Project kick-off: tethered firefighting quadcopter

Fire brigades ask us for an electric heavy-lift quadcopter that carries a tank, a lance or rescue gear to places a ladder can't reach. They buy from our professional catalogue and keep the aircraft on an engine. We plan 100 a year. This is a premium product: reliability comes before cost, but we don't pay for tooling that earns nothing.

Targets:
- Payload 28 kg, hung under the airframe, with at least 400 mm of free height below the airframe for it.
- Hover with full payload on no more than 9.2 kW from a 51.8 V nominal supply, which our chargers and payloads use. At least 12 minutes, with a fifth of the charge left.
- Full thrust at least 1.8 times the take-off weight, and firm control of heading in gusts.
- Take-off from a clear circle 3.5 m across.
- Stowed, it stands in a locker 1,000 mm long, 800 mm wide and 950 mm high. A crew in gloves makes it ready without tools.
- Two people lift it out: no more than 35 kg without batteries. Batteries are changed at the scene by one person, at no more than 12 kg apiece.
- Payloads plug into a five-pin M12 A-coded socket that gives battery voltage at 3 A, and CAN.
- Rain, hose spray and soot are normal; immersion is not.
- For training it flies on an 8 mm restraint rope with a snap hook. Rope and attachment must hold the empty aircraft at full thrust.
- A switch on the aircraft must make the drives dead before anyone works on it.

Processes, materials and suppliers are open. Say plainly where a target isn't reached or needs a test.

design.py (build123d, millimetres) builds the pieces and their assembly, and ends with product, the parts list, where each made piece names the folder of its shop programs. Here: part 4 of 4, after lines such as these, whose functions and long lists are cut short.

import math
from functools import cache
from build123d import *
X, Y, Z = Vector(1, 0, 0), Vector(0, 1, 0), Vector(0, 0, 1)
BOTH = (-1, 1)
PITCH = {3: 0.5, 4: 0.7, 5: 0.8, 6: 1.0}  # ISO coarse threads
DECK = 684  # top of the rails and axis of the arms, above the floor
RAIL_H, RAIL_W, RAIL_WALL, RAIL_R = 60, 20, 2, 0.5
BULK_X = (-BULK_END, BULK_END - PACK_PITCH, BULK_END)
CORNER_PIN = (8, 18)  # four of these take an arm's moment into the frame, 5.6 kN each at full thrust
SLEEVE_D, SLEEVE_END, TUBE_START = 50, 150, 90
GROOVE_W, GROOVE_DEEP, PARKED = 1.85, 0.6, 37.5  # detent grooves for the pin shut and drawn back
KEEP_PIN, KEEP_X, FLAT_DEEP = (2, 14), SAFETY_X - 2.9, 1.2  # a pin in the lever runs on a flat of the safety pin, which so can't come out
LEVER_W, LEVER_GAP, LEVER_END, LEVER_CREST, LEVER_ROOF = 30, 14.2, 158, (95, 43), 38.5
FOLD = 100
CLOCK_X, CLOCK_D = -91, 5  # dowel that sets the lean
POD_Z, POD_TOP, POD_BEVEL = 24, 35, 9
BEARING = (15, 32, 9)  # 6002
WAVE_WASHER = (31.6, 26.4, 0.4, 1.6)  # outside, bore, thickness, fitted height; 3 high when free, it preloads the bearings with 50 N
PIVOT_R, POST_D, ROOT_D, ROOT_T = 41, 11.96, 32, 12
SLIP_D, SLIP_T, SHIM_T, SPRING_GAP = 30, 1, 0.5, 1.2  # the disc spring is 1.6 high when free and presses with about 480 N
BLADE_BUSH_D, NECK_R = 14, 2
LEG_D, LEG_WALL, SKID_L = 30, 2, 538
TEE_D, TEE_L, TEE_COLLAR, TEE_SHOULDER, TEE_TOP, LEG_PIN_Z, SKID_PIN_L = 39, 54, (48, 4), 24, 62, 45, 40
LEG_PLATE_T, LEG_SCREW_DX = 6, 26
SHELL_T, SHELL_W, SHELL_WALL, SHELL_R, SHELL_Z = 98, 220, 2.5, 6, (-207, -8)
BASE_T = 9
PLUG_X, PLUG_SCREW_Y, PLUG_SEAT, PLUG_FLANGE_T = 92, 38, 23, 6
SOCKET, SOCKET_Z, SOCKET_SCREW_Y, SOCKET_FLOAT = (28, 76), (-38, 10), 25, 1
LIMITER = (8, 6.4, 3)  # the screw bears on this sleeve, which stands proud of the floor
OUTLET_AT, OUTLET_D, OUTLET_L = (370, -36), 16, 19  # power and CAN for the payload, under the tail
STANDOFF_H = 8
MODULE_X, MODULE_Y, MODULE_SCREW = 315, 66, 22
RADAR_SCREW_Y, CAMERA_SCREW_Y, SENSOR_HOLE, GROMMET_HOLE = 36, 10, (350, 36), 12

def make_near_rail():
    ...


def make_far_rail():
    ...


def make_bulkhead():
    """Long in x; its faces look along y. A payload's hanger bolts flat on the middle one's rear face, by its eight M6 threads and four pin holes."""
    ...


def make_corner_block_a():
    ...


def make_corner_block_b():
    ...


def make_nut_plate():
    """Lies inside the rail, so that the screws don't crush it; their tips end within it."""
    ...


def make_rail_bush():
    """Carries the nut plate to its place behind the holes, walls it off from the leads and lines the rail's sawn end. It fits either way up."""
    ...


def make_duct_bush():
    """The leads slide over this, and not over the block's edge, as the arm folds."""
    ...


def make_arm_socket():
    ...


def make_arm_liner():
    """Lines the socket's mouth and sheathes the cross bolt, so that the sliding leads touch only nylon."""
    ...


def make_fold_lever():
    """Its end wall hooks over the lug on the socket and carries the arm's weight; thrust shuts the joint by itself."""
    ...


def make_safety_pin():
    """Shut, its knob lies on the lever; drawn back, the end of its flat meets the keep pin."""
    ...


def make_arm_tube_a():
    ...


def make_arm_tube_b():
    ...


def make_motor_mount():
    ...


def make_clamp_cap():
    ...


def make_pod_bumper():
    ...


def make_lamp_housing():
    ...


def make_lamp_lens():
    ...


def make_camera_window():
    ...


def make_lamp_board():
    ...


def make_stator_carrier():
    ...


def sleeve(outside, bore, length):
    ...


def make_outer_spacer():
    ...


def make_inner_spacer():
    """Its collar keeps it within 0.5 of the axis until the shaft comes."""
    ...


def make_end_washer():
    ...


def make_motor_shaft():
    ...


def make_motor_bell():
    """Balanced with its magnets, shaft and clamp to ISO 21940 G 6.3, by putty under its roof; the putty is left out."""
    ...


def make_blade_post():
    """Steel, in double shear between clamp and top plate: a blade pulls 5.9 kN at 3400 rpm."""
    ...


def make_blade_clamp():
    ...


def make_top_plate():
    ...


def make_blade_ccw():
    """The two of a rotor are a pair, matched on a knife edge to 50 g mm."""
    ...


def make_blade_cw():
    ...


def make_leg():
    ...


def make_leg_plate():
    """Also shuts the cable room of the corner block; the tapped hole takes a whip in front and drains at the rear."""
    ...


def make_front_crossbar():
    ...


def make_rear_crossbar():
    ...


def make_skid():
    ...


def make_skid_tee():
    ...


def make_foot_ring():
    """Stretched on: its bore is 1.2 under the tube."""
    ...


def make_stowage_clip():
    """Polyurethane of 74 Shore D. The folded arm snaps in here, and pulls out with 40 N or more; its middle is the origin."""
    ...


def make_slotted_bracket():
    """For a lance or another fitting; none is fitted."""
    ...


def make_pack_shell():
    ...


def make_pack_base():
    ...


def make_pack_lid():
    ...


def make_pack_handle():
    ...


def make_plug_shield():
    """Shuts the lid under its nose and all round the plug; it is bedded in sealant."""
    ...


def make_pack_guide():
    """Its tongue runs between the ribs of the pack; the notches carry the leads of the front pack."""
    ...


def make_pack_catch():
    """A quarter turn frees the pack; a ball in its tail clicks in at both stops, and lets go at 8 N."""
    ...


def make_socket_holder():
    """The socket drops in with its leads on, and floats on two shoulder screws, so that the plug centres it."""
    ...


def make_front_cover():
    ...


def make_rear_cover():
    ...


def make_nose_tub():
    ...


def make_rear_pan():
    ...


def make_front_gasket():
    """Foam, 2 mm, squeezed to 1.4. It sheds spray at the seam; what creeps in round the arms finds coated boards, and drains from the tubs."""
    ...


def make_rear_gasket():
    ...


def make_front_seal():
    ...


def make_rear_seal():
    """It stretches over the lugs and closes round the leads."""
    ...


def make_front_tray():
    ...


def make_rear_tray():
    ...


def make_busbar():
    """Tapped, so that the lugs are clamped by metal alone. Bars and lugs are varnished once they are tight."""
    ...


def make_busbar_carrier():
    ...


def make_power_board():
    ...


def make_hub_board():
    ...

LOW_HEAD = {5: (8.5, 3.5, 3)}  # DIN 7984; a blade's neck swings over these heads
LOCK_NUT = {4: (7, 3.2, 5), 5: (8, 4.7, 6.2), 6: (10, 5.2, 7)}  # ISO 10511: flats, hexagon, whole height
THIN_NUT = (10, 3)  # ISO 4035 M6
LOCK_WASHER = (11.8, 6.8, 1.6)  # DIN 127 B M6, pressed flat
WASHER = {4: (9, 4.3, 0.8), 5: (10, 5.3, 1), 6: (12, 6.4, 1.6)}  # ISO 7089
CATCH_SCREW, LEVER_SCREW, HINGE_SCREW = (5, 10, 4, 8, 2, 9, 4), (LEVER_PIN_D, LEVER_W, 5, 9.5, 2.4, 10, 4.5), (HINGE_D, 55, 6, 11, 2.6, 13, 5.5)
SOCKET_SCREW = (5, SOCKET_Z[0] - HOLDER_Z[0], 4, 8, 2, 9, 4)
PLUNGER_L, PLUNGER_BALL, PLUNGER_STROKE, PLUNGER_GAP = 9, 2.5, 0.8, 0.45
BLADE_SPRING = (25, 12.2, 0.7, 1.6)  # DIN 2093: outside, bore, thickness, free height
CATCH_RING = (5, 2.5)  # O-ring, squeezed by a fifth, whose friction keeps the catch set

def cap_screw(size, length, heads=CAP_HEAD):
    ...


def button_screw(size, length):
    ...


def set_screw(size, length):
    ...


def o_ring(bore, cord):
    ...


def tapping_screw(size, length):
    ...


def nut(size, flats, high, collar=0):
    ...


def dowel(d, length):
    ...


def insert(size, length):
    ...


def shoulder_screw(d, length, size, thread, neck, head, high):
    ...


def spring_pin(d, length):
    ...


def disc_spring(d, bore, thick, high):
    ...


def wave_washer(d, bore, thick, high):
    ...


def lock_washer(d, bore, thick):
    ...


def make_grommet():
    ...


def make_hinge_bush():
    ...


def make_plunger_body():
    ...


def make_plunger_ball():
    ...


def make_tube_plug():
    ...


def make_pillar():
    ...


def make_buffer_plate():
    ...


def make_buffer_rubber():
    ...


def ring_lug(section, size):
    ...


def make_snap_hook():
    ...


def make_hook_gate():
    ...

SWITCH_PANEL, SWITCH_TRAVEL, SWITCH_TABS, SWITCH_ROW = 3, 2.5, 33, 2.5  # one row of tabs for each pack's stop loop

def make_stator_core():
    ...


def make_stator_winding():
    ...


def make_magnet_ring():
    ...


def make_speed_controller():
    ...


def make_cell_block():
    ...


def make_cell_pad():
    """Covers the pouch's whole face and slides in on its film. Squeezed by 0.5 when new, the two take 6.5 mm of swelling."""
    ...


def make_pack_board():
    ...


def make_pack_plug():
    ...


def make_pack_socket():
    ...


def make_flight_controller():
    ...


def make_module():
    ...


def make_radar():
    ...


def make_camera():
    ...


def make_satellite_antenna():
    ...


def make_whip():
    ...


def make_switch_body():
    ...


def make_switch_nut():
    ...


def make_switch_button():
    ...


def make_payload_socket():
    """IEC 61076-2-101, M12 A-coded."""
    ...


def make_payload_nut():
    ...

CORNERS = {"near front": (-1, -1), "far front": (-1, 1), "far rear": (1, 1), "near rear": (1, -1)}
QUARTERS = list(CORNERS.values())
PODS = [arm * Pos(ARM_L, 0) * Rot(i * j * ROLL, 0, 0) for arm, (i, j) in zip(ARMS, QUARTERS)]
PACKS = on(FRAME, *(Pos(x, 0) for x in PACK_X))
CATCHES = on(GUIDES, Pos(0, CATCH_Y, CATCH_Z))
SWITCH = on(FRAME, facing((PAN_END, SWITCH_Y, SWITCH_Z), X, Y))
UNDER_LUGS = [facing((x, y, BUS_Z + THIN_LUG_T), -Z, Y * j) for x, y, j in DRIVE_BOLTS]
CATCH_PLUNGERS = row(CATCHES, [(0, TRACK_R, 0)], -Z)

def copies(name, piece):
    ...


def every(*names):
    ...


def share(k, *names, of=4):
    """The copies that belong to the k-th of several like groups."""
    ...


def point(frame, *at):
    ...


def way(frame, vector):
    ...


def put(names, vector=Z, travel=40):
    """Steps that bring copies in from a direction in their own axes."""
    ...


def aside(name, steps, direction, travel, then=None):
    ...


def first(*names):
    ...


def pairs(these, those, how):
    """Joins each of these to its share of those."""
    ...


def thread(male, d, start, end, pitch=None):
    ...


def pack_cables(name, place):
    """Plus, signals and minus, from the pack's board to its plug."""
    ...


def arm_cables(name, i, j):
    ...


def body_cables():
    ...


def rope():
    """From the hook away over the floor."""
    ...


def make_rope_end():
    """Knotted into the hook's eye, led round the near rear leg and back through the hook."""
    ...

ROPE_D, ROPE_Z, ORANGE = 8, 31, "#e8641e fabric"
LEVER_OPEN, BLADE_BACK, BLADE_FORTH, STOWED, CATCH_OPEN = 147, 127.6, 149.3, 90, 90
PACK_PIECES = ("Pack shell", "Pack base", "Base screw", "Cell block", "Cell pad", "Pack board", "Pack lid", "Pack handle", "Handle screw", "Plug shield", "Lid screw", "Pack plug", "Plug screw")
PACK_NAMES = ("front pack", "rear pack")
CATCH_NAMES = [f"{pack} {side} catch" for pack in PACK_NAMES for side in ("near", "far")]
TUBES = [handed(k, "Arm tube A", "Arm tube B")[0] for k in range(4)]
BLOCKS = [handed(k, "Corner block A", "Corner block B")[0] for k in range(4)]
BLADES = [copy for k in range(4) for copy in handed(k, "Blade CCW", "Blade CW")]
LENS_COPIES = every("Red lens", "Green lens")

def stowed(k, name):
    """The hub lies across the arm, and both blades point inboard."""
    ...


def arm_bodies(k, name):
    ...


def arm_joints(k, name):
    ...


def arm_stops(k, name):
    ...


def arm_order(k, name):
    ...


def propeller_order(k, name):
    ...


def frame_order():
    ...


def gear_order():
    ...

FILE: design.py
def nose_order():
    plates, nuts, standoffs, screws = every("Buffer plate"), every("Buffer nut"), share(0, "Standoff", of=2), share(0, "Board screw", of=2)
    buffers = [{"put": [*plates[2 * k:2 * k + 2], f"Buffer rubber-{k + 1}"], "from": [0, 0, 1], "travel": 30} for k in range(4)]
    tray = [*first("Front tray-1"), *put(every("Grommet"), Z, 10), *put(standoffs, -Z), *put(["Hub board-1"]), *put(screws), *put(["Radar-1", "Camera-1"], -Z), *put(every("Sensor screw")), *buffers, *put(nuts[::2], Z, 15), *put(["Flight controller-1"]), *put(nuts[1::2]),
            *put(["Positioning receiver-1", "Radio-1"]), *put(every("Module screw"), Z, 10)]
    cover = [*first("Front cover-1"), *put(every("Front insert"), Z, 15), *put(["Camera window-1"]), *put(every("Satellite antenna")), *put(every("Antenna nut"), Z, 12)]
    tub = [*first("Nose tub-1"), *put(every("Tub sleeve"), Z, 10), *put(["Front gasket-1"])]
    return [*aside("front tray", tray, Z, 120), *put(every("Front tray screw")), *aside("front cover", cover, Z, 80), *put(every("Front cover screw"), Z, 80), *aside("nose tub", tub, -Z, 85, X * -170), *put(every("Tub screw"), Z, 120), *put(every("Chin screw"), Z, 80)]


def tail_order():
    lugs = every("Drive lug")
    carrier = [*first("Busbar carrier-1"), *put(every("Busbar")), *put(every("Busbar screw"))]
    tray = [*first("Rear tray-1"), *put(share(1, "Standoff", of=2), -Z), *put(["Power board-1"]), *put(share(1, "Board screw", of=2)), *aside("busbars", carrier, Z, 20), *put(every("Busbar carrier screw")),
            *put(every("Feed lug")), *put(every("Feed washer")), *put(every("Feed screw"))]
    cover = [*first("Rear cover-1"), *put(every("Rear insert"), Z, 15), *put(every("Cover pillar"), -Z, 15)]
    pan = [*first("Rear pan-1"), *put(["Rear gasket-1"]), *put(["Payload socket-1"]), *put(["Payload nut-1"], Z, 25), *put(["Arming switch-1", "Arming button-1"]), *put(["Switch nut-1"], -Z)]
    return [*aside("rear tray", tray, -Z, 70), *put(every("Rear tray screw")), *put(lugs[:len(UNDER_LUGS)], -Z), *put(lugs[len(UNDER_LUGS):] + every("Pack lug")), *put(every("Lug washer")), *put(every("Lug lock washer")),
            *put(every("Busbar bolt")), *aside("rear cover", cover, Z, 90), *aside("rear pan", pan, -Z, 6, X * 160), *put(every("Pan screw"))]


def pack_order(k, name):
    mine = lambda *names: share(k, *names, of=2)
    lid = [*first(*mine("Pack lid")), *put(mine("Pack handle")), *put(mine("Handle screw")), *put(mine("Pack plug"), -Z), *put(mine("Plug screw")), *put(mine("Plug shield"), -Z)]
    cells = [*first(*mine("Cell block", "Pack board")), *put(mine("Cell pad"), Z, 10)]
    pack = [*first(*mine("Pack shell")), *put(mine("Pack base"), -Z), *put(mine("Base screw")), *aside(f"{name} cells", cells, Z, 210), *aside(f"{name} lid", lid, Z, 50), *put(mine("Lid screw"), Z, 50)]
    return aside(name, pack, Z, 260)


def poses(make):
    return {joint: value for k, name in enumerate(CORNERS) for joint, value in make(k, name).items()}


def made(folder, material, finish, **more):
    return {"folder": folder, "material": material, "finish": finish, **more}


def bought(name, material, finish, grams, **more):
    return {"bought": name, "material": material, "finish": finish, "grams": grams, **more}


def shoulder_thread(d, length, size, long, neck, *head):
    return [thread(True, size, (0, 0, -neck), (0, 0, -long))]


def hung_by(y):
    return [thread(False, 3, (0, j * y, 0), (0, j * y, -8)) for j in BOTH]


def standard(name, finish="blackened steel"):
    return {"bought": name, "finish": finish}


AL, AL_HARD, AL_SHEET, NYLON, GLASS_NYLON, GLASS_PPS = "aluminium 6061-T6", "aluminium 7075-T6", "aluminium 5052-H32", "PA12", "PA6-GF30", "PPS-GF40"
ANODISED, POWDER, DYED, BLUE, GREY, STEEL = "#202329 anodised aluminium", "#24272c paint", "#26282d plastic", "#12b2f2 plastic", "#9a9ca4 paint", "stainless steel"
STATOR = "wound outrunner stator 111 x 21, 36 slots, 92 rpm/V, 7 kW peak"
BATTERY = "lithium pouch cell block 14S, 51.8 V 28 Ah, in an insulating wrap, with protection board, fuse and thermistors"
BUFFER, BUTTON, CARABINER = "silicone gel mount 10 x 10 M4, two studs 10 mm, 0.6 N/mm along and 0.15 across", "panel push button 16 mm, latching, flush, two changeover contacts, 3 A", "snap hook DIN 5299 C 70 x 7, zinc steel, 180 kg"
PLUNGER, SHEAR_PIN = "ball plunger M4 x 9, slot, steel, 4 to 9 N", "slotted spring pin ISO 8752 8 x 18, heavy duty, 42.76 kN"
CATCH_PLUNGER, OUTLET = "ball plunger M4 x 9, slot, stainless, 4 to 9 N", "circular connector M12 A, 5 pins, panel, front mount, 60 V, 4 A"
MODULE_THREADS = [thread(False, 3, (i * MODULE_SCREW, 0, 0), (i * MODULE_SCREW, 0, 8)) for i in BOTH]

if __name__ == "__main__":
    assembly = Compound(children=[
        *copies("Near rail", make_near_rail()),  # Near rail
        *copies("Far rail", make_far_rail()),  # Far rail
        *copies("Bulkhead", make_bulkhead()),  # Bulkhead
        *copies("Rail screw", cap_screw(5, 12)),  # Rail screw
        *copies("Nut plate", make_nut_plate()),  # Nut plate
        *copies("Rail bush", make_rail_bush()),  # Rail bush
        *copies("Corner block A", make_corner_block_a()),  # Corner block A
        *copies("Corner block B", make_corner_block_b()),  # Corner block B
        *copies("Side screw", button_screw(6, 18)),  # Side screw
        *copies("End screw", cap_screw(6, 25)),  # End screw
        *copies("Side pin", spring_pin(*CORNER_PIN)),  # Side pin
        *copies("End pin", spring_pin(*CORNER_PIN)),  # End pin
        *copies("Duct bush", make_duct_bush()),  # Duct bush
        *copies("Front seal", make_front_seal()),  # Front seal
        *copies("Rear seal", make_rear_seal()),  # Rear seal
        *copies("Hinge screw", shoulder_screw(*HINGE_SCREW)),  # Hinge screw
        *copies("Hinge washer", sleeve(*WASHER[6])),  # Hinge washer
        *copies("Hinge nut", nut(6, *LOCK_NUT[6])),  # Hinge nut
        *copies("Hinge bush", make_hinge_bush()),  # Hinge bush
        *copies("Lever screw", shoulder_screw(*LEVER_SCREW)),  # Lever screw
        *copies("Lever washer", sleeve(*WASHER[5])),  # Lever washer
        *copies("Lever nut", nut(5, *LOCK_NUT[5])),  # Lever nut
        *copies("Latch screw", set_screw(6, LEVER_END - SLEEVE_END)),  # Latch screw
        *copies("Fold lever", make_fold_lever()),  # Fold lever
        *copies("Safety pin", make_safety_pin()),  # Safety pin
        *copies("Keep pin", spring_pin(*KEEP_PIN)),  # Keep pin
        *copies("Plunger body", make_plunger_body()),  # Plunger body
        *copies("Plunger ball", make_plunger_ball()),  # Plunger ball
        *copies("Arm socket", make_arm_socket()),  # Arm socket
        *copies("Arm liner", make_arm_liner()),  # Arm liner
        *copies("Arm tube A", make_arm_tube_a()),  # Arm tube A
        *copies("Arm tube B", make_arm_tube_b()),  # Arm tube B
        *copies("Cross bolt", button_screw(5, 60)),  # Cross bolt
        *copies("Cross nut", nut(5, *LOCK_NUT[5])),  # Cross nut
        *copies("Motor mount", make_motor_mount()),  # Motor mount
        *copies("Clamp cap", make_clamp_cap()),  # Clamp cap
        *copies("Clamp screw", cap_screw(5, 25)),  # Clamp screw
        *copies("Clamp dowel", dowel(CLOCK_D, 12)),  # Clamp dowel
        *copies("Stator carrier", make_stator_carrier()),  # Stator carrier
        *copies("Carrier screw", cap_screw(5, 16)),  # Carrier screw
        *copies("Stator core", make_stator_core()),  # Stator core
        *copies("Stator winding", make_stator_winding()),  # Stator winding
        *copies("Bearing outer ring", sleeve(BEARING[1], 21, BEARING[2])),  # Bearing outer ring
        *copies("Bearing inner ring", sleeve(20.4, BEARING[0], BEARING[2])),  # Bearing inner ring
        *copies("Outer spacer", make_outer_spacer()),  # Outer spacer
        *copies("Bearing spring", wave_washer(*WAVE_WASHER)),  # Bearing spring
        *copies("Inner spacer", make_inner_spacer()),  # Inner spacer
        *copies("Motor shaft", make_motor_shaft()),  # Motor shaft
        *copies("End washer", make_end_washer()),  # End washer
        *copies("Shaft screw", button_screw(6, 16)),  # Shaft screw
        *copies("Motor bell", make_motor_bell()),  # Motor bell
        *copies("Magnet ring", make_magnet_ring()),  # Magnet ring
        *copies("Blade clamp", make_blade_clamp()),  # Blade clamp
        *copies("Blade post", make_blade_post()),  # Blade post
        *copies("Hub screw", cap_screw(5, 14, LOW_HEAD)),  # Hub screw
        *copies("Slip washer", sleeve(SLIP_D, 12.2, SLIP_T)),  # Slip washer
        *copies("Blade shim", sleeve(SLIP_D, 12.2, SHIM_T)),  # Blade shim
        *copies("Blade spring", disc_spring(*BLADE_SPRING)),  # Blade spring
        *copies("Top plate", make_top_plate()),  # Top plate
        *copies("Post washer", sleeve(*WASHER[6])),  # Post washer
        *copies("Post screw", button_screw(6, 16)),  # Post screw
        *copies("Blade CCW", make_blade_ccw()),  # Blade CCW
        *copies("Blade CW", make_blade_cw()),  # Blade CW
        *copies("Blade bush", sleeve(BLADE_BUSH_D, 12, ROOT_T)),  # Blade bush
        *copies("Speed controller", make_speed_controller()),  # Speed controller
        *copies("Controller screw", cap_screw(4, 12)),  # Controller screw
        *copies("Pod bumper", make_pod_bumper()),  # Pod bumper
        *copies("Bumper screw", cap_screw(3, 12)),  # Bumper screw
        *copies("Lamp housing", make_lamp_housing()),  # Lamp housing
        *copies("Lamp screw", cap_screw(3, 30)),  # Lamp screw
        *copies("Red lens", make_lamp_lens()),  # Red lens
        *copies("Green lens", make_lamp_lens()),  # Green lens
        *copies("Lamp board", make_lamp_board()),  # Lamp board
        *copies("Leg", make_leg()),  # Leg
        *copies("Leg plate", make_leg_plate()),  # Leg plate
        *copies("Leg screw", cap_screw(6, 16)),  # Leg screw
        *copies("Front crossbar", make_front_crossbar()),  # Front crossbar
        *copies("Rear crossbar", make_rear_crossbar()),  # Rear crossbar
        *copies("Skid", make_skid()),  # Skid
        *copies("Skid tee", make_skid_tee()),  # Skid tee
        *copies("Leg pin", spring_pin(4, LEG_D)),  # Leg pin
        *copies("Skid pin", spring_pin(5, SKID_PIN_L)),  # Skid pin
        *copies("Foot ring", make_foot_ring()),  # Foot ring
        *copies("Skid plug", make_tube_plug()),  # Skid plug
        *copies("Stowage clip", make_stowage_clip()),  # Stowage clip
        *copies("Clip bolt", button_screw(4, 35)),  # Clip bolt
        *copies("Slotted bracket", make_slotted_bracket()),  # Slotted bracket
        *copies("Bracket bolt", button_screw(4, 30)),  # Bracket bolt
        *copies("Bar washer", sleeve(*WASHER[4])),  # Bar washer
        *copies("Bar nut", nut(4, *LOCK_NUT[4])),  # Bar nut
        *copies("Whip antenna", make_whip()),  # Whip antenna
        *copies("Pack guide", make_pack_guide()),  # Pack guide
        *copies("Guide screw", tapping_screw(4.2, 13)),  # Guide screw
        *copies("Catch insert", insert(4, 8)),  # Catch insert
        *copies("Pack catch", make_pack_catch()),  # Pack catch
        *copies("Catch ring", o_ring(*CATCH_RING)),  # Catch ring
        *copies("Catch screw", shoulder_screw(*CATCH_SCREW)),  # Catch screw
        *copies("Catch plunger", make_plunger_body()),  # Catch plunger
        *copies("Catch ball", make_plunger_ball()),  # Catch ball
        *copies("Socket holder", make_socket_holder()),  # Socket holder
        *copies("Holder screw", cap_screw(5, 16)),  # Holder screw
        *copies("Pack socket", make_pack_socket()),  # Pack socket
        *copies("Socket screw", shoulder_screw(*SOCKET_SCREW)),  # Socket screw
        *copies("Pack shell", make_pack_shell()),  # Pack shell
        *copies("Pack base", make_pack_base()),  # Pack base
        *copies("Base screw", tapping_screw(4.2, 16)),  # Base screw
        *copies("Cell block", make_cell_block()),  # Cell block
        *copies("Cell pad", make_cell_pad()),  # Cell pad
        *copies("Pack board", make_pack_board()),  # Pack board
        *copies("Pack lid", make_pack_lid()),  # Pack lid
        *copies("Pack handle", make_pack_handle()),  # Pack handle
        *copies("Handle screw", tapping_screw(4.2, 13)),  # Handle screw
        *copies("Plug shield", make_plug_shield()),  # Plug shield
        *copies("Lid screw", tapping_screw(4.2, 16)),  # Lid screw
        *copies("Pack plug", make_pack_plug()),  # Pack plug
        *copies("Plug screw", button_screw(3, 20)),  # Plug screw
        *copies("Front tray", make_front_tray()),  # Front tray
        *copies("Grommet", make_grommet()),  # Grommet
        *copies("Front tray screw", button_screw(4, 10)),  # Front tray screw
        *copies("Standoff", sleeve(4.2, 3, STANDOFF_H)),  # Standoff
        *copies("Board screw", cap_screw(3, 8)),  # Board screw
        *copies("Hub board", make_hub_board()),  # Hub board
        *copies("Buffer plate", make_buffer_plate()),  # Buffer plate
        *copies("Buffer rubber", make_buffer_rubber()),  # Buffer rubber
        *copies("Buffer nut", nut(4, *LOCK_NUT[4][:2])),  # Buffer nut
        *copies("Flight controller", make_flight_controller()),  # Flight controller
        *copies("Positioning receiver", make_module()),  # Positioning receiver
        *copies("Radio", make_module()),  # Radio
        *copies("Module screw", cap_screw(3, 8)),  # Module screw
        *copies("Radar", make_radar()),  # Radar
        *copies("Camera", make_camera()),  # Camera
        *copies("Sensor screw", cap_screw(3, 8)),  # Sensor screw
        *copies("Front cover", make_front_cover()),  # Front cover
        *copies("Camera window", make_camera_window()),  # Camera window
        *copies("Front insert", insert(4, 8)),  # Front insert
        *copies("Front cover screw", cap_screw(4, 10)),  # Front cover screw
        *copies("Satellite antenna", make_satellite_antenna()),  # Satellite antenna
        *copies("Antenna nut", nut(6, *THIN_NUT)),  # Antenna nut
        *copies("Nose tub", make_nose_tub()),  # Nose tub
        *copies("Front gasket", make_front_gasket()),  # Front gasket
        *copies("Tub sleeve", sleeve(*LIMITER)),  # Tub sleeve
        *copies("Tub screw", cap_screw(6, 12)),  # Tub screw
        *copies("Chin screw", cap_screw(4, 12)),  # Chin screw
        *copies("Rear tray", make_rear_tray()),  # Rear tray
        *copies("Rear tray screw", button_screw(6, 12)),  # Rear tray screw
        *copies("Power board", make_power_board()),  # Power board
        *copies("Busbar carrier", make_busbar_carrier()),  # Busbar carrier
        *copies("Busbar carrier screw", tapping_screw(4.2, 13)),  # Busbar carrier screw
        *copies("Busbar", make_busbar()),  # Busbar
        *copies("Busbar screw", tapping_screw(4.2, 19)),  # Busbar screw
        *copies("Drive lug", ring_lug(6, 6)),  # Drive lug
        *copies("Pack lug", ring_lug(16, 6)),  # Pack lug
        *copies("Lug washer", sleeve(*WASHER[6])),  # Lug washer
        *copies("Lug lock washer", lock_washer(*LOCK_WASHER)),  # Lug lock washer
        *copies("Busbar bolt", cap_screw(6, 16)),  # Busbar bolt
        *copies("Feed lug", ring_lug(1, 4)),  # Feed lug
        *copies("Feed washer", sleeve(*WASHER[4])),  # Feed washer
        *copies("Feed screw", cap_screw(4, 8)),  # Feed screw
        *copies("Rear cover", make_rear_cover()),  # Rear cover
        *copies("Rear insert", insert(4, 8)),  # Rear insert
        *copies("Cover pillar", make_pillar()),  # Cover pillar
        *copies("Rear pan", make_rear_pan()),  # Rear pan
        *copies("Rear gasket", make_rear_gasket()),  # Rear gasket
        *copies("Pan screw", button_screw(4, 20)),  # Pan screw
        *copies("Arming switch", make_switch_body()),  # Arming switch
        *copies("Arming button", make_switch_button()),  # Arming button
        *copies("Switch nut", make_switch_nut()),  # Switch nut
        *copies("Payload socket", make_payload_socket()),  # Payload socket
        *copies("Payload nut", make_payload_nut()),  # Payload nut
        *copies("Snap hook", make_snap_hook()),  # Snap hook
        *copies("Hook gate", make_hook_gate()),  # Hook gate
        *copies("Rope end", make_rope_end()),  # Rope end
    ])

    product = {
        "name": "Firefighting quadcopter",
        "yearly": 100,
        "pieces": {
            "Near rail": made("near_rail", AL, ANODISED),
            "Far rail": made("far_rail", AL, ANODISED),
            "Bulkhead": made("bulkhead", AL, ANODISED),
            "Rail screw": standard("ISO4762 M5x12"),
            "Nut plate": made("nut_plate", "mild steel S235", "zinc steel"),
            "Rail bush": made("rail_bush", NYLON, DYED),
            "Corner block A": made("corner_block_a", AL, ANODISED),
            "Corner block B": made("corner_block_b", AL, ANODISED),
            "Side screw": standard("ISO7380 M6x18", STEEL),
            "End screw": standard("ISO4762 M6x25"),
            "Side pin": bought(SHEAR_PIN, "spring steel", "blackened steel", 4.25),
            "End pin": bought(SHEAR_PIN, "spring steel", "blackened steel", 4.25),
            "Duct bush": made("duct_bush", NYLON, DYED),
            "Front seal": made("front_seal", "rubber EPDM", "black rubber"),
            "Rear seal": made("rear_seal", "rubber EPDM", "black rubber"),
            "Hinge screw": bought("shoulder screw 8 x 55, M6, ISO 7379, 12.9, zinc flake coated", "alloy steel 12.9", "zinc steel", 29, threads=shoulder_thread(*HINGE_SCREW)),
            "Hinge washer": standard("ISO7089 M6", STEEL),
            "Hinge nut": standard("ISO7040 M6", STEEL),
            "Hinge bush": bought("flanged composite bush 8 x 10 x 9.5, flange 15", "mild steel strip with sintered bronze and PTFE lining", "tin-plated steel", 2.75),
            "Lever screw": bought("shoulder screw 6 x 30, M5, ISO 7379, 12.9, zinc flake coated", "alloy steel 12.9", "zinc steel", 10.4, threads=shoulder_thread(*LEVER_SCREW)),
            "Lever washer": standard("ISO7089 M5", STEEL),
            "Lever nut": standard("ISO7040 M5", STEEL),
            "Latch screw": standard("ISO4026 M6x8"),
            "Fold lever": made("fold_lever", AL_HARD, ANODISED),
            "Safety pin": made("safety_pin", "stainless steel 303", STEEL),
            "Keep pin": bought("slotted spring pin ISO 8752 2 x 14, heavy duty, 2.82 kN", "spring steel", "blackened steel", 0.21),
            "Plunger body": bought(PLUNGER, "mild steel", "blackened steel", 0.67, threads=[thread(True, 4, (0, 0, -PLUNGER_L), (0, 0, 0))]),
            "Plunger ball": bought(PLUNGER, "hardened steel", "hardened steel", 0.064),
            "Arm socket": made("arm_socket", AL_HARD, ANODISED),
            "Arm liner": made("arm_liner", NYLON, DYED),
            "Arm tube A": made("arm_tube_a", AL, "#34373d paint"),
            "Arm tube B": made("arm_tube_b", AL, "#34373d paint"),
            "Cross bolt": standard("ISO7380 M5x60"),
            "Cross nut": standard("ISO7040 M5"),
            "Motor mount": made("motor_mount", AL, ANODISED),
            "Clamp cap": made("clamp_cap", AL, ANODISED),
            "Clamp screw": standard("ISO4762 M5x25"),
            "Clamp dowel": standard("ISO2338 5x12"),
            "Stator carrier": made("stator_carrier", AL_HARD, ANODISED),
            "Carrier screw": standard("ISO4762 M5x16"),
            "Stator core": bought(STATOR, "electrical steel", "dark steel", 653),
            "Stator winding": bought(STATOR, "copper", "copper", 281),
            "Bearing outer ring": standard("BEARING 6002", "steel"),
            "Bearing inner ring": standard("BEARING 6002", "steel"),
            "Outer spacer": made("outer_spacer", AL, "aluminium"),
            "Bearing spring": bought("wave spring washer for a 32 mm bearing, 31.6 x 26.4 x 0.4, 50 N", "spring steel", "bright steel", 0.744, flexible=True),
            "Inner spacer": made("inner_spacer", AL, "aluminium"),
            "Motor shaft": made("motor_shaft", "alloy steel 42CrMo4", "nickel"),
            "End washer": made("end_washer", "stainless steel 303", STEEL),
            "Shaft screw": standard("ISO7380 M6x16"),
            "Motor bell": made("motor_bell", AL, ANODISED),
            "Magnet ring": bought("outrunner rotor ring 119 x 112 x 23, steel yoke with 42 neodymium magnets N45SH", "steel", "nickel", 207),
            "Blade clamp": made("blade_clamp", AL_HARD, ANODISED),
            "Blade post": made("blade_post", "stainless steel 303", STEEL),
            "Hub screw": bought("low head socket screw DIN 7984 M5 x 14, A2-70", "stainless steel 304", STEEL, 3.2, threads=[thread(True, 5, (0, 0, 0), (0, 0, -14))]),
            "Slip washer": bought("ptfe washer 12.2 x 30 x 1", "PTFE", "dark grey plastic", 1.28),
            "Blade shim": bought("shim washer 12.2 x 30 x 0.5, hardened", "spring steel", "steel", 2.3),
            "Blade spring": bought("disc spring DIN 2093 C, 25 x 12.2 x 0.7, 600 N", "spring steel 51CrV4", "blackened steel", 2.05, flexible=True),
            "Top plate": made("top_plate", AL_HARD, ANODISED),
            "Post washer": standard("ISO7089 M6", STEEL),
            "Post screw": standard("ISO7380 M6x16", STEEL),
            "Blade CCW": made("blade_ccw", GLASS_PPS, "#55575e plastic"),
            "Blade CW": made("blade_cw", GLASS_PPS, "#55575e plastic"),
            "Blade bush": bought("wrapped composite bush 12 x 14 x 12", "mild steel strip with sintered bronze and PTFE lining", "tin-plated steel", 3.68),
            "Speed controller": bought("potted speed controller 14S with finned base, 80 A from the pack, 200 A peak, CAN, 12 V lamp output, keyed plugs", "aluminium", "black plastic", 300),
            "Controller screw": standard("ISO4762 M4x12"),
            "Pod bumper": made("pod_bumper", "PC-ABS", DYED),
            "Bumper screw": standard("ISO4762 M3x12"),
            "Lamp housing": made("lamp_housing", NYLON, DYED),
            "Lamp screw": standard("ISO4762 M3x30"),
            "Red lens": made("lamp_lens", "acrylic", "#ff8c96 plastic"),
            "Green lens": made("lamp_lens", "acrylic", "#8cf5c0 plastic"),
            "Lamp board": made("lamp_board", "FR4", "white plastic"),
            "Leg": made("leg", AL, POWDER),
            "Leg plate": made("leg_plate", AL, POWDER),
            "Leg screw": standard("ISO4762 M6x16"),
            "Front crossbar": made("front_crossbar", AL, POWDER),
            "Rear crossbar": made("rear_crossbar", AL, POWDER),
            "Skid": made("skid", AL, POWDER),
            "Skid tee": made("skid_tee", GLASS_NYLON, DYED),
            "Leg pin": bought("slotted spring pin ISO 8752 4 x 30, heavy duty, 11.24 kN", "spring steel", "blackened steel", 1.77),
            "Skid pin": bought("slotted spring pin ISO 8752 5 x 40, heavy duty, 17.54 kN", "spring steel", "blackened steel", 3.69),
            "Foot ring": made("foot_ring", "rubber EPDM", "black rubber"),
            "Skid plug": bought("tube end plug or cap, plug for tube dia. 30 x 1-2.5", "polyethylene", "black plastic", 3.9),
            "Stowage clip": made("stowage_clip", "TPU", "black plastic"),
            "Clip bolt": standard("ISO7380 M4x35", STEEL),
            "Slotted bracket": made("slotted_bracket", AL_SHEET, POWDER),
            "Bracket bolt": standard("ISO7380 M4x30", STEEL),
            "Bar washer": standard("ISO7089 M4", STEEL),
            "Bar nut": standard("ISO10511 M4", STEEL),
            "Whip antenna": bought("whip antenna 2.4 GHz, 185 mm, M6 stud", "ABS", "black plastic", 18, threads=[thread(True, 6, (0, 0, 0), (0, 0, -LEG_PLATE_T - 2))]),
            "Pack guide": made("pack_guide", GLASS_NYLON, DYED),
            "Guide screw": standard("TAPPING 4.2x13"),
            "Catch insert": standard("INSERT M4x8", "brass"),
            "Pack catch": made("pack_catch", NYLON, DYED),
            "Catch ring": standard("ORING 5x2.5", "black rubber"),
            "Catch screw": bought("shoulder screw 5 x 10, M4, 12.9", "alloy steel 12.9", "blackened steel", 4, threads=shoulder_thread(*CATCH_SCREW)),
            "Catch plunger": bought(CATCH_PLUNGER, STEEL, STEEL, 0.67, threads=[thread(True, 4, (0, 0, -PLUNGER_L), (0, 0, 0), -PITCH[4])]),
            "Catch ball": bought(CATCH_PLUNGER, "hardened steel", "hardened steel", 0.064),
            "Socket holder": made("socket_holder", NYLON, DYED),
            "Holder screw": standard("ISO4762 M5x16"),
            "Pack socket": bought("drone battery socket, blade contacts 200 A, 400 A peak, 6 signal pins", "PA6", "black plastic", 120, threads=[thread(False, 4, (PLUG_X, j * SOCKET_SCREW_Y, SOCKET_Z[0]), (PLUG_X, j * SOCKET_SCREW_Y, SOCKET_Z[0] + 9)) for j in BOTH]),
            "Socket screw": bought("shoulder screw 5 x 6, M4, 12.9", "alloy steel 12.9", "blackened steel", 3.4, threads=shoulder_thread(*SOCKET_SCREW)),
            "Pack shell": made("pack_shell", "aluminium 6063-T6", GREY),
            "Pack base": made("pack_base", NYLON, GREY),
            "Base screw": standard("TAPPING 4.2x16", STEEL),
            "Cell block": bought(BATTERY, "lithium pouch cells", "aluminium", 8000),
            "Cell pad": bought("cell compression pad 190 x 190 x 6, microcellular polyurethane, faced with polyester film", "foam", "grey rubber", 52),
            "Pack board": bought(BATTERY, "FR4", "black plastic", 140),
            "Pack lid": made("pack_lid", "PC-ABS V0", "#b4b4ba plastic"),
            "Pack handle": made("pack_handle", NYLON, "#b4b4ba paint"),
            "Handle screw": standard("TAPPING 4.2x13", STEEL),
            "Plug shield": made("plug_shield", NYLON, DYED),
            "Lid screw": standard("TAPPING 4.2x16", STEEL),
            "Pack plug": bought("drone battery plug, blade contacts 200 A, 400 A peak, 6 signal pins", "PA6", "black plastic", 90, threads=[thread(False, 3, (PLUG_X, j * PLUG_SCREW_Y, PLUG_SEAT), (PLUG_X, j * PLUG_SCREW_Y, PLUG_SEAT - PLUG_FLANGE_T)) for j in BOTH]),
            "Plug screw": standard("ISO7380 M3x20"),
            "Front tray": made("front_tray", AL_SHEET, "aluminium"),
            "Grommet": bought("rubber grommet for a 12 mm hole, 12 x 8, 2 mm panel", "rubber", "black rubber", 0.95, flexible=True),
            "Front tray screw": standard("ISO7380 M4x10"),
            "Standoff": standard("STANDOFF M3x8", "zinc steel"),
            "Board screw": standard("ISO4762 M3x8"),
            "Hub board": made("hub_board", "FR4", "green plastic"),
            "Buffer plate": bought(BUFFER, "zinc steel", "zinc steel", 1.5, threads=[thread(True, 4, (0, 0, 0), (0, 0, -10))]),
            "Buffer rubber": bought(BUFFER, "silicone", "grey rubber", 0.7, flexible=True),
            "Buffer nut": standard("ISO4032 M4", STEEL),
            "Flight controller": bought("flight controller with triple inertial unit, barometer and 120 ohm CAN terminator, 5 V 3 W", "aluminium", "#c0281e paint", 90),
            "Positioning receiver": bought("dual-antenna RTK satellite receiver, 5 V 1 W", "aluminium", "black paint", 55, threads=MODULE_THREADS),
            "Radio": bought("radio and video link 2.4 GHz, 12 V 6 W", "aluminium", "black paint", 70, threads=MODULE_THREADS),
            "Module screw": standard("ISO4762 M3x8"),
            "Radar": bought("obstacle radar 77 GHz, 12 V 3 W", "ABS", "black plastic", 150, threads=hung_by(RADAR_SCREW_Y)),
            "Camera": bought("pilot's camera 1080p, 12 V 2 W", "aluminium", "black paint", 30, threads=hung_by(CAMERA_SCREW_Y)),
            "Sensor screw": standard("ISO4762 M3x8"),
            "Front cover": made("front_cover", "ASA", BLUE),
            "Camera window": made("camera_window", "acrylic", "clear"),
            "Front insert": standard("INSERT M4x8", "brass"),
            "Front cover screw": standard("ISO4762 M4x10"),
            "Satellite antenna": bought("helical satellite antenna 30 x 43, M6 stud", "ABS", "black plastic", 22, threads=[thread(True, 6, (0, 0, 0), (0, 0, -9))]),
            "Antenna nut": standard("ISO4035 M6", STEEL),
            "Nose tub": made("nose_tub", "ASA", "#9a9ca4 plastic"),
            "Front gasket": made("front_gasket", "foam", "black rubber"),
            "Tub sleeve": bought("knurled compression limiter sleeve for M6, 8 x 6.4 x 3", "mild steel", "zinc steel", 0.43),
            "Tub screw": standard("ISO4762 M6x12"),
            "Chin screw": standard("ISO4762 M4x12"),
            "Rear tray": made("rear_tray", AL_SHEET, "aluminium"),
            "Rear tray screw": standard("ISO7380 M6x12"),
            "Power board": made("power_board", "FR4", "green plastic"),
            "Busbar carrier": made("busbar_carrier", NYLON, DYED),
            "Busbar carrier screw": standard("TAPPING 4.2x13"),
            "Busbar": made("busbar", "copper", "tin"),
            "Busbar screw": standard("TAPPING 4.2x19", STEEL),
            "Drive lug": bought("bare ring terminal 6 mm2, M6", "copper, tinned", "tin", 2.1),
            "Pack lug": bought("bare ring terminal 16 mm2, M6", "copper, tinned", "tin", 4.9),
            "Lug washer": standard("ISO7089 M6", STEEL),
            "Lug lock washer": bought("spring lock washer M6, DIN 127 B, 6.1 x 11.8 x 1.6", "zinc steel", "zinc steel", 0.855),
            "Busbar bolt": standard("ISO4762 M6x16", STEEL),
            "Feed lug": bought("bare ring terminal DIN 46234, 0.5 to 1 mm2, M4", "copper, tinned", "tin", 0.7),
            "Feed washer": standard("ISO7089 M4", STEEL),
            "Feed screw": standard("ISO4762 M4x8", STEEL),
            "Rear cover": made("rear_cover", "ASA", BLUE),
            "Rear insert": standard("INSERT M4x8", "brass"),
            "Cover pillar": bought("hexagon pillar M4 x 60, male and female, 7 across flats", "aluminium", "aluminium", 6.7, threads=[thread(True, 4, (0, 0, RAIL_H), (0, 0, RAIL_H + 8)), thread(False, 4, (0, 0, 0), (0, 0, 13))]),
            "Rear pan": made("rear_pan", NYLON, GREY),
            "Rear gasket": made("rear_gasket", "foam", "black rubber"),
            "Pan screw": standard("ISO7380 M4x20"),
            "Arming switch": bought(BUTTON, "stainless steel 304", STEEL, 13.7, threads=[thread(True, 16, (0, 0, 0), (0, 0, -15), 1)]),
            "Arming button": bought(BUTTON, "stainless steel 304", STEEL, 2.3),
            "Switch nut": bought(BUTTON, "nickel brass", "nickel", 2.4, threads=[thread(False, 16, (0, 0, -2), (0, 0, -5), 1)]),
            "Payload socket": bought(OUTLET, "nickel brass", "nickel", 21, threads=[thread(True, OUTLET_D, (0, 0, 0), (0, 0, -15), 1.5), thread(False, 12, (0, 0, 4), (0, 0, -5), 1)]),

            "Payload nut": bought("gland lock nut M16 x 1.5, 19 across flats", "nickel brass", "nickel", 2.8, threads=[thread(False, OUTLET_D, (0, 0, 0), (0, 0, 3), 1.5)]),
            "Snap hook": bought(CARABINER, "mild steel", "zinc steel", 35.1),
            "Hook gate": bought(CARABINER, "mild steel", "zinc steel", 9.9),
            "Rope end": bought("braided polyester cord 8 mm", "polyester twine", ORANGE, 11),
        },
        "bodies": {"frame": ["Near rail-1"], **poses(arm_bodies), **{name: share(k, *PACK_PIECES, of=2) for k, name in enumerate(PACK_NAMES)}, **{name: share(k, "Pack catch", "Catch plunger") for k, name in enumerate(CATCH_NAMES)},
                   **{f"{name} ball": share(k, "Catch ball") for k, name in enumerate(CATCH_NAMES)}, "button": ["Arming button-1"]},
        "joins": [
            *pairs(every("Side pin"), BLOCKS, "press"), *pairs(every("End pin"), BLOCKS, "press"), *pairs(every("Keep pin"), every("Fold lever"), "press"),  # oversize, and drawn as they sit
            *pairs(every("Duct bush"), BLOCKS, "glue"), ["Front seal-1", "Bulkhead-1", "glue"], ["Rear seal-1", "Bulkhead-3", "glue"],
            *pairs(every("Hinge bush"), every("Arm socket"), "press"), *pairs(TUBES, every("Arm socket"), "glue"),
            *pairs(every("Clamp cap"), TUBES, "clamp"), *pairs(every("Motor mount"), TUBES, "clamp"), *pairs(every("Clamp dowel"), every("Clamp cap"), "press"),
            *pairs(every("Bearing outer ring"), every("Stator carrier"), "glue"),  # retaining compound, which sets while the wave washer presses
            *pairs(every("Stator core"), every("Stator carrier"), "glue"), *pairs(every("Magnet ring"), every("Motor bell"), "glue"),
            *pairs(every("Shaft screw"), every("Motor shaft"), "glue"), *pairs(every("Post screw"), every("Blade post"), "glue"),  # thread lock, as on every screw in a tapped hole, every plain nut and the latch's setting
            *pairs(every("Blade post"), every("Blade clamp"), "press"), *pairs(every("Blade bush"), BLADES, "press"), *pairs(LENS_COPIES, every("Lamp housing"), "glue"),
            *pairs(every("Leg"), every("Leg plate"), "weld"), *pairs(every("Leg"), every("Front crossbar", "Rear crossbar"), "weld"),
            *pairs(every("Leg pin"), every("Leg"), "press"), *pairs(every("Skid pin"), every("Skid tee"), "press"), *pairs(every("Skid plug"), every("Skid"), "press"),  # pins and fins are oversize, and drawn as they sit
            *([ring, f"Skid-{1 + (j > 0)}", "press"] for k, (i, j) in enumerate(QUARTERS) for ring in share(k, "Foot ring")),  # stretched on
            *pairs(every("Cell block"), every("Pack base"), "glue"), *pairs(every("Cell pad"), every("Cell block"), "glue"), *pairs(every("Pack board"), every("Cell block"), "glue"),  # a worn pack is changed whole
            *pairs(every("Plug shield"), every("Pack lid"), "glue"),  # sealant
            *pairs(every("Standoff"), ["Front tray-1", "Rear tray-1"], "press"),  # clinched
            *pairs(every("Catch insert"), every("Pack guide"), "press"),  # knurled and set hot
            *pairs(every("Front insert"), ["Front cover-1"], "press"), *pairs(every("Rear insert"), ["Rear cover-1"], "press"),  # knurled and set hot
            *pairs(every("Tub sleeve"), ["Nose tub-1"], "press"), *pairs(every("Grommet"), ["Front tray-1"], "snap"),
            ["Camera window-1", "Front cover-1", "glue"], ["Front gasket-1", "Nose tub-1", "glue"], ["Rear gasket-1", "Rear pan-1", "glue"],
            ["Rope end-1", "Leg-4", "tie"], ["Snap hook-1", "Rope end-1", "linked"]],
        "joints": [
            *(joint for k, name in enumerate(CORNERS) for joint in arm_joints(k, name)),
            *({"name": name, "type": "slide", "on": "frame", "moves": name, "at": point(PACKS[k], 0, 0, 0), "axis": [0, 0, 1], "range": [0, BASE_T - SHELL_Z[0] + 20], "comes_out": True,
               "holds_by": "hand", "after": {catch: CATCH_OPEN for catch in CATCH_NAMES[2 * k:2 * k + 2]}} for k, name in enumerate(PACK_NAMES)),
            *({"name": name, "type": "hinge", "on": "frame", "moves": name, "at": point(CATCHES[k], 0, 0, 0), "axis": [0, 0, 1], "range": [0, CATCH_OPEN], "holds_by": share(k, "Catch ball", "Pack guide")} for k, name in enumerate(CATCH_NAMES)),
            *({"name": f"{name} ball", "type": "slide", "on": name, "moves": f"{name} ball", "at": point(CATCH_PLUNGERS[k], 0, 0, 0), "axis": [0, 0, 1], "range": [0, PLUNGER_STROKE]} for k, name in enumerate(CATCH_NAMES)),
            {"name": "arming button", "type": "slide", "on": "frame", "moves": "button", "at": point(SWITCH[0], 0, 0, 2), "axis": [-1, 0, 0], "range": [0, SWITCH_TRAVEL]}],
        "stops": [*(stop for k, name in enumerate(CORNERS) for stop in arm_stops(k, name)), *({"joint": name, "at": 0, "between": [f"Pack lid-{k + 1}", f"Pack guide-{2 * k + 1}"]} for k, name in enumerate(PACK_NAMES)),
                  *({"joint": name, "at": at, "between": share(k, "Pack catch", "Pack guide")} for k, name in enumerate(CATCH_NAMES) for at in (0, CATCH_OPEN))],
        "followers": [*({"joint": f"{name} ball", "between": [f"Plunger ball-{2 * k + 1}", f"Safety pin-{k + 1}"], "toward": -1} for k, name in enumerate(CORNERS)),
                      *({"joint": f"{name} lever ball", "between": [f"Plunger ball-{2 * k + 2}", f"Arm socket-{k + 1}"], "toward": -1} for k, name in enumerate(CORNERS)),
                      *({"joint": f"{name} ball", "between": share(k, "Catch ball", "Pack guide"), "toward": -1} for k, name in enumerate(CATCH_NAMES))],
        "drives": [{"joint": f"{name} rotor", "by": [f"Stator core-{k + 1}", f"Magnet ring-{k + 1}"], "rated": 9.3, "peak": 19.8, "speed": 20400} for k, name in enumerate(CORNERS)],
        "tools": [{"on": "Bulkhead-2", "at": [BULK_X[1], 0, DECK - RAIL_H], "payload_kg": 28}],
        "balances": True,
        # Supply: two packs of 14 cells in parallel, 51.8 V (58.8 V full), 28 Ah each; 180 A in the hover with full payload, 540 A for seconds. Each pack's board measures, pre-charges, trips and switches its output.
        # 51.8 V rail: from each pack's board through plug and socket, two leads of 16 mm2 a pack, to the copper busbars; from there two leads of 6 mm2 to each speed controller (45 A in the hover, 135 A for seconds), and from each bar two short leads of 1 mm2, each on its own lug, to the power board.
        # Two 12 V rails of 1 A from the power board, each with its own 1 A fuse, suppressor and 100 V converter; the trunk cable in the far rail, wired pin for pin, takes both to the hub board. A feeds radar and camera, B the radio.
        # Two 5 V rails of 2 A from the hub board, one from each 12 V rail, to the flight controller's two inputs; either carries controller and receiver alone, and then draws its 12 V rail to 0.9 A at most.
        # Payload: 51.8 V through a 4 A fuse, and CAN, from the power board to the socket under the tail.
        # Each motor: three phase leads from the speed controller in its pod, which finds the rotor's angle and brakes by itself. Its throttle and CAN cable comes from the hub board (front) or the power board (rear).
        # Each lamp: two cores from its speed controller, 12 V, 40 mA. Satellite antennas: coaxial cable to the receiver. Whips: coaxial cable to the radio. Radar: to the flight controller. Camera: to the radio.
        # Stop: each pack stays on only while its plug is home and its own stop loop is closed. The loop runs through its socket's signal cable, the power board and its own cable to its own contact in the arming switch.
        # Pressed in, the switch opens both loops and so cuts the drives; a broken wire cuts one pack. Each lamp burns whenever its speed controller has power.
        "cables": [*(found for name, (i, j) in CORNERS.items() for found in arm_cables(name, i, j)), *body_cables(), *(found for name, place in zip(PACK_NAMES, PACKS) for found in pack_cables(name, place)), rope()],
        # Each arm is wired and run on the bench. Its leads are drawn through block and rail from below, before the gear's plates shut the cable rooms.
        "order": [*frame_order(), *(step for k, name in enumerate(CORNERS) for step in arm_order(k, name)), *gear_order(), *nose_order(), *tail_order(),
                  *(step for k, name in enumerate(CORNERS) for step in propeller_order(k, name)), *(step for k, name in enumerate(PACK_NAMES) for step in pack_order(k, name)),
                  *put(every("Pack catch")), *put(every("Catch ring")), *put(every("Catch screw")), *(step for k in range(4) for step in put(share(k, "Catch plunger", "Catch ball"), -Z, 15)),
                  {"put": ["Snap hook-1", "Hook gate-1"], "from": [0, -1, 0], "travel": 40}, {"put": ["Rope end-1"], "in_place": "tied"}],
        "show": [
            {"light": True, "seconds": 0.3},
            {"move": poses(lambda k, name: {f"{name} rotor": stowed(k, name)[f"{name} rotor"] + 1800 * (1 - 2 * (k % 2))}), "seconds": 3},
            {"move": poses(lambda k, name: {f"{name} pin": PARKED, **{joint: value for joint, value in stowed(k, name).items() if "blade" in joint}}), "seconds": 0.8},
            {"move": poses(lambda k, name: {f"{name} lever": 110}), "seconds": 0.5},
            {"move": poses(lambda k, name: {f"{name} fold": FOLD}), "seconds": 1.6}],
        "carries": [{"on": ["Bulkhead-2"], "newtons": 275}],
        "spec": {"grams": 47800, "volts": 51.8, "watts": 9200,
                 "loads": [{"on": "Motor mount-1", "newtons": 370, "way": way(PODS[0], Z), "at": point(PODS[0], 0, 0, POD_TOP)}]},  # one rotor's full thrust
    }
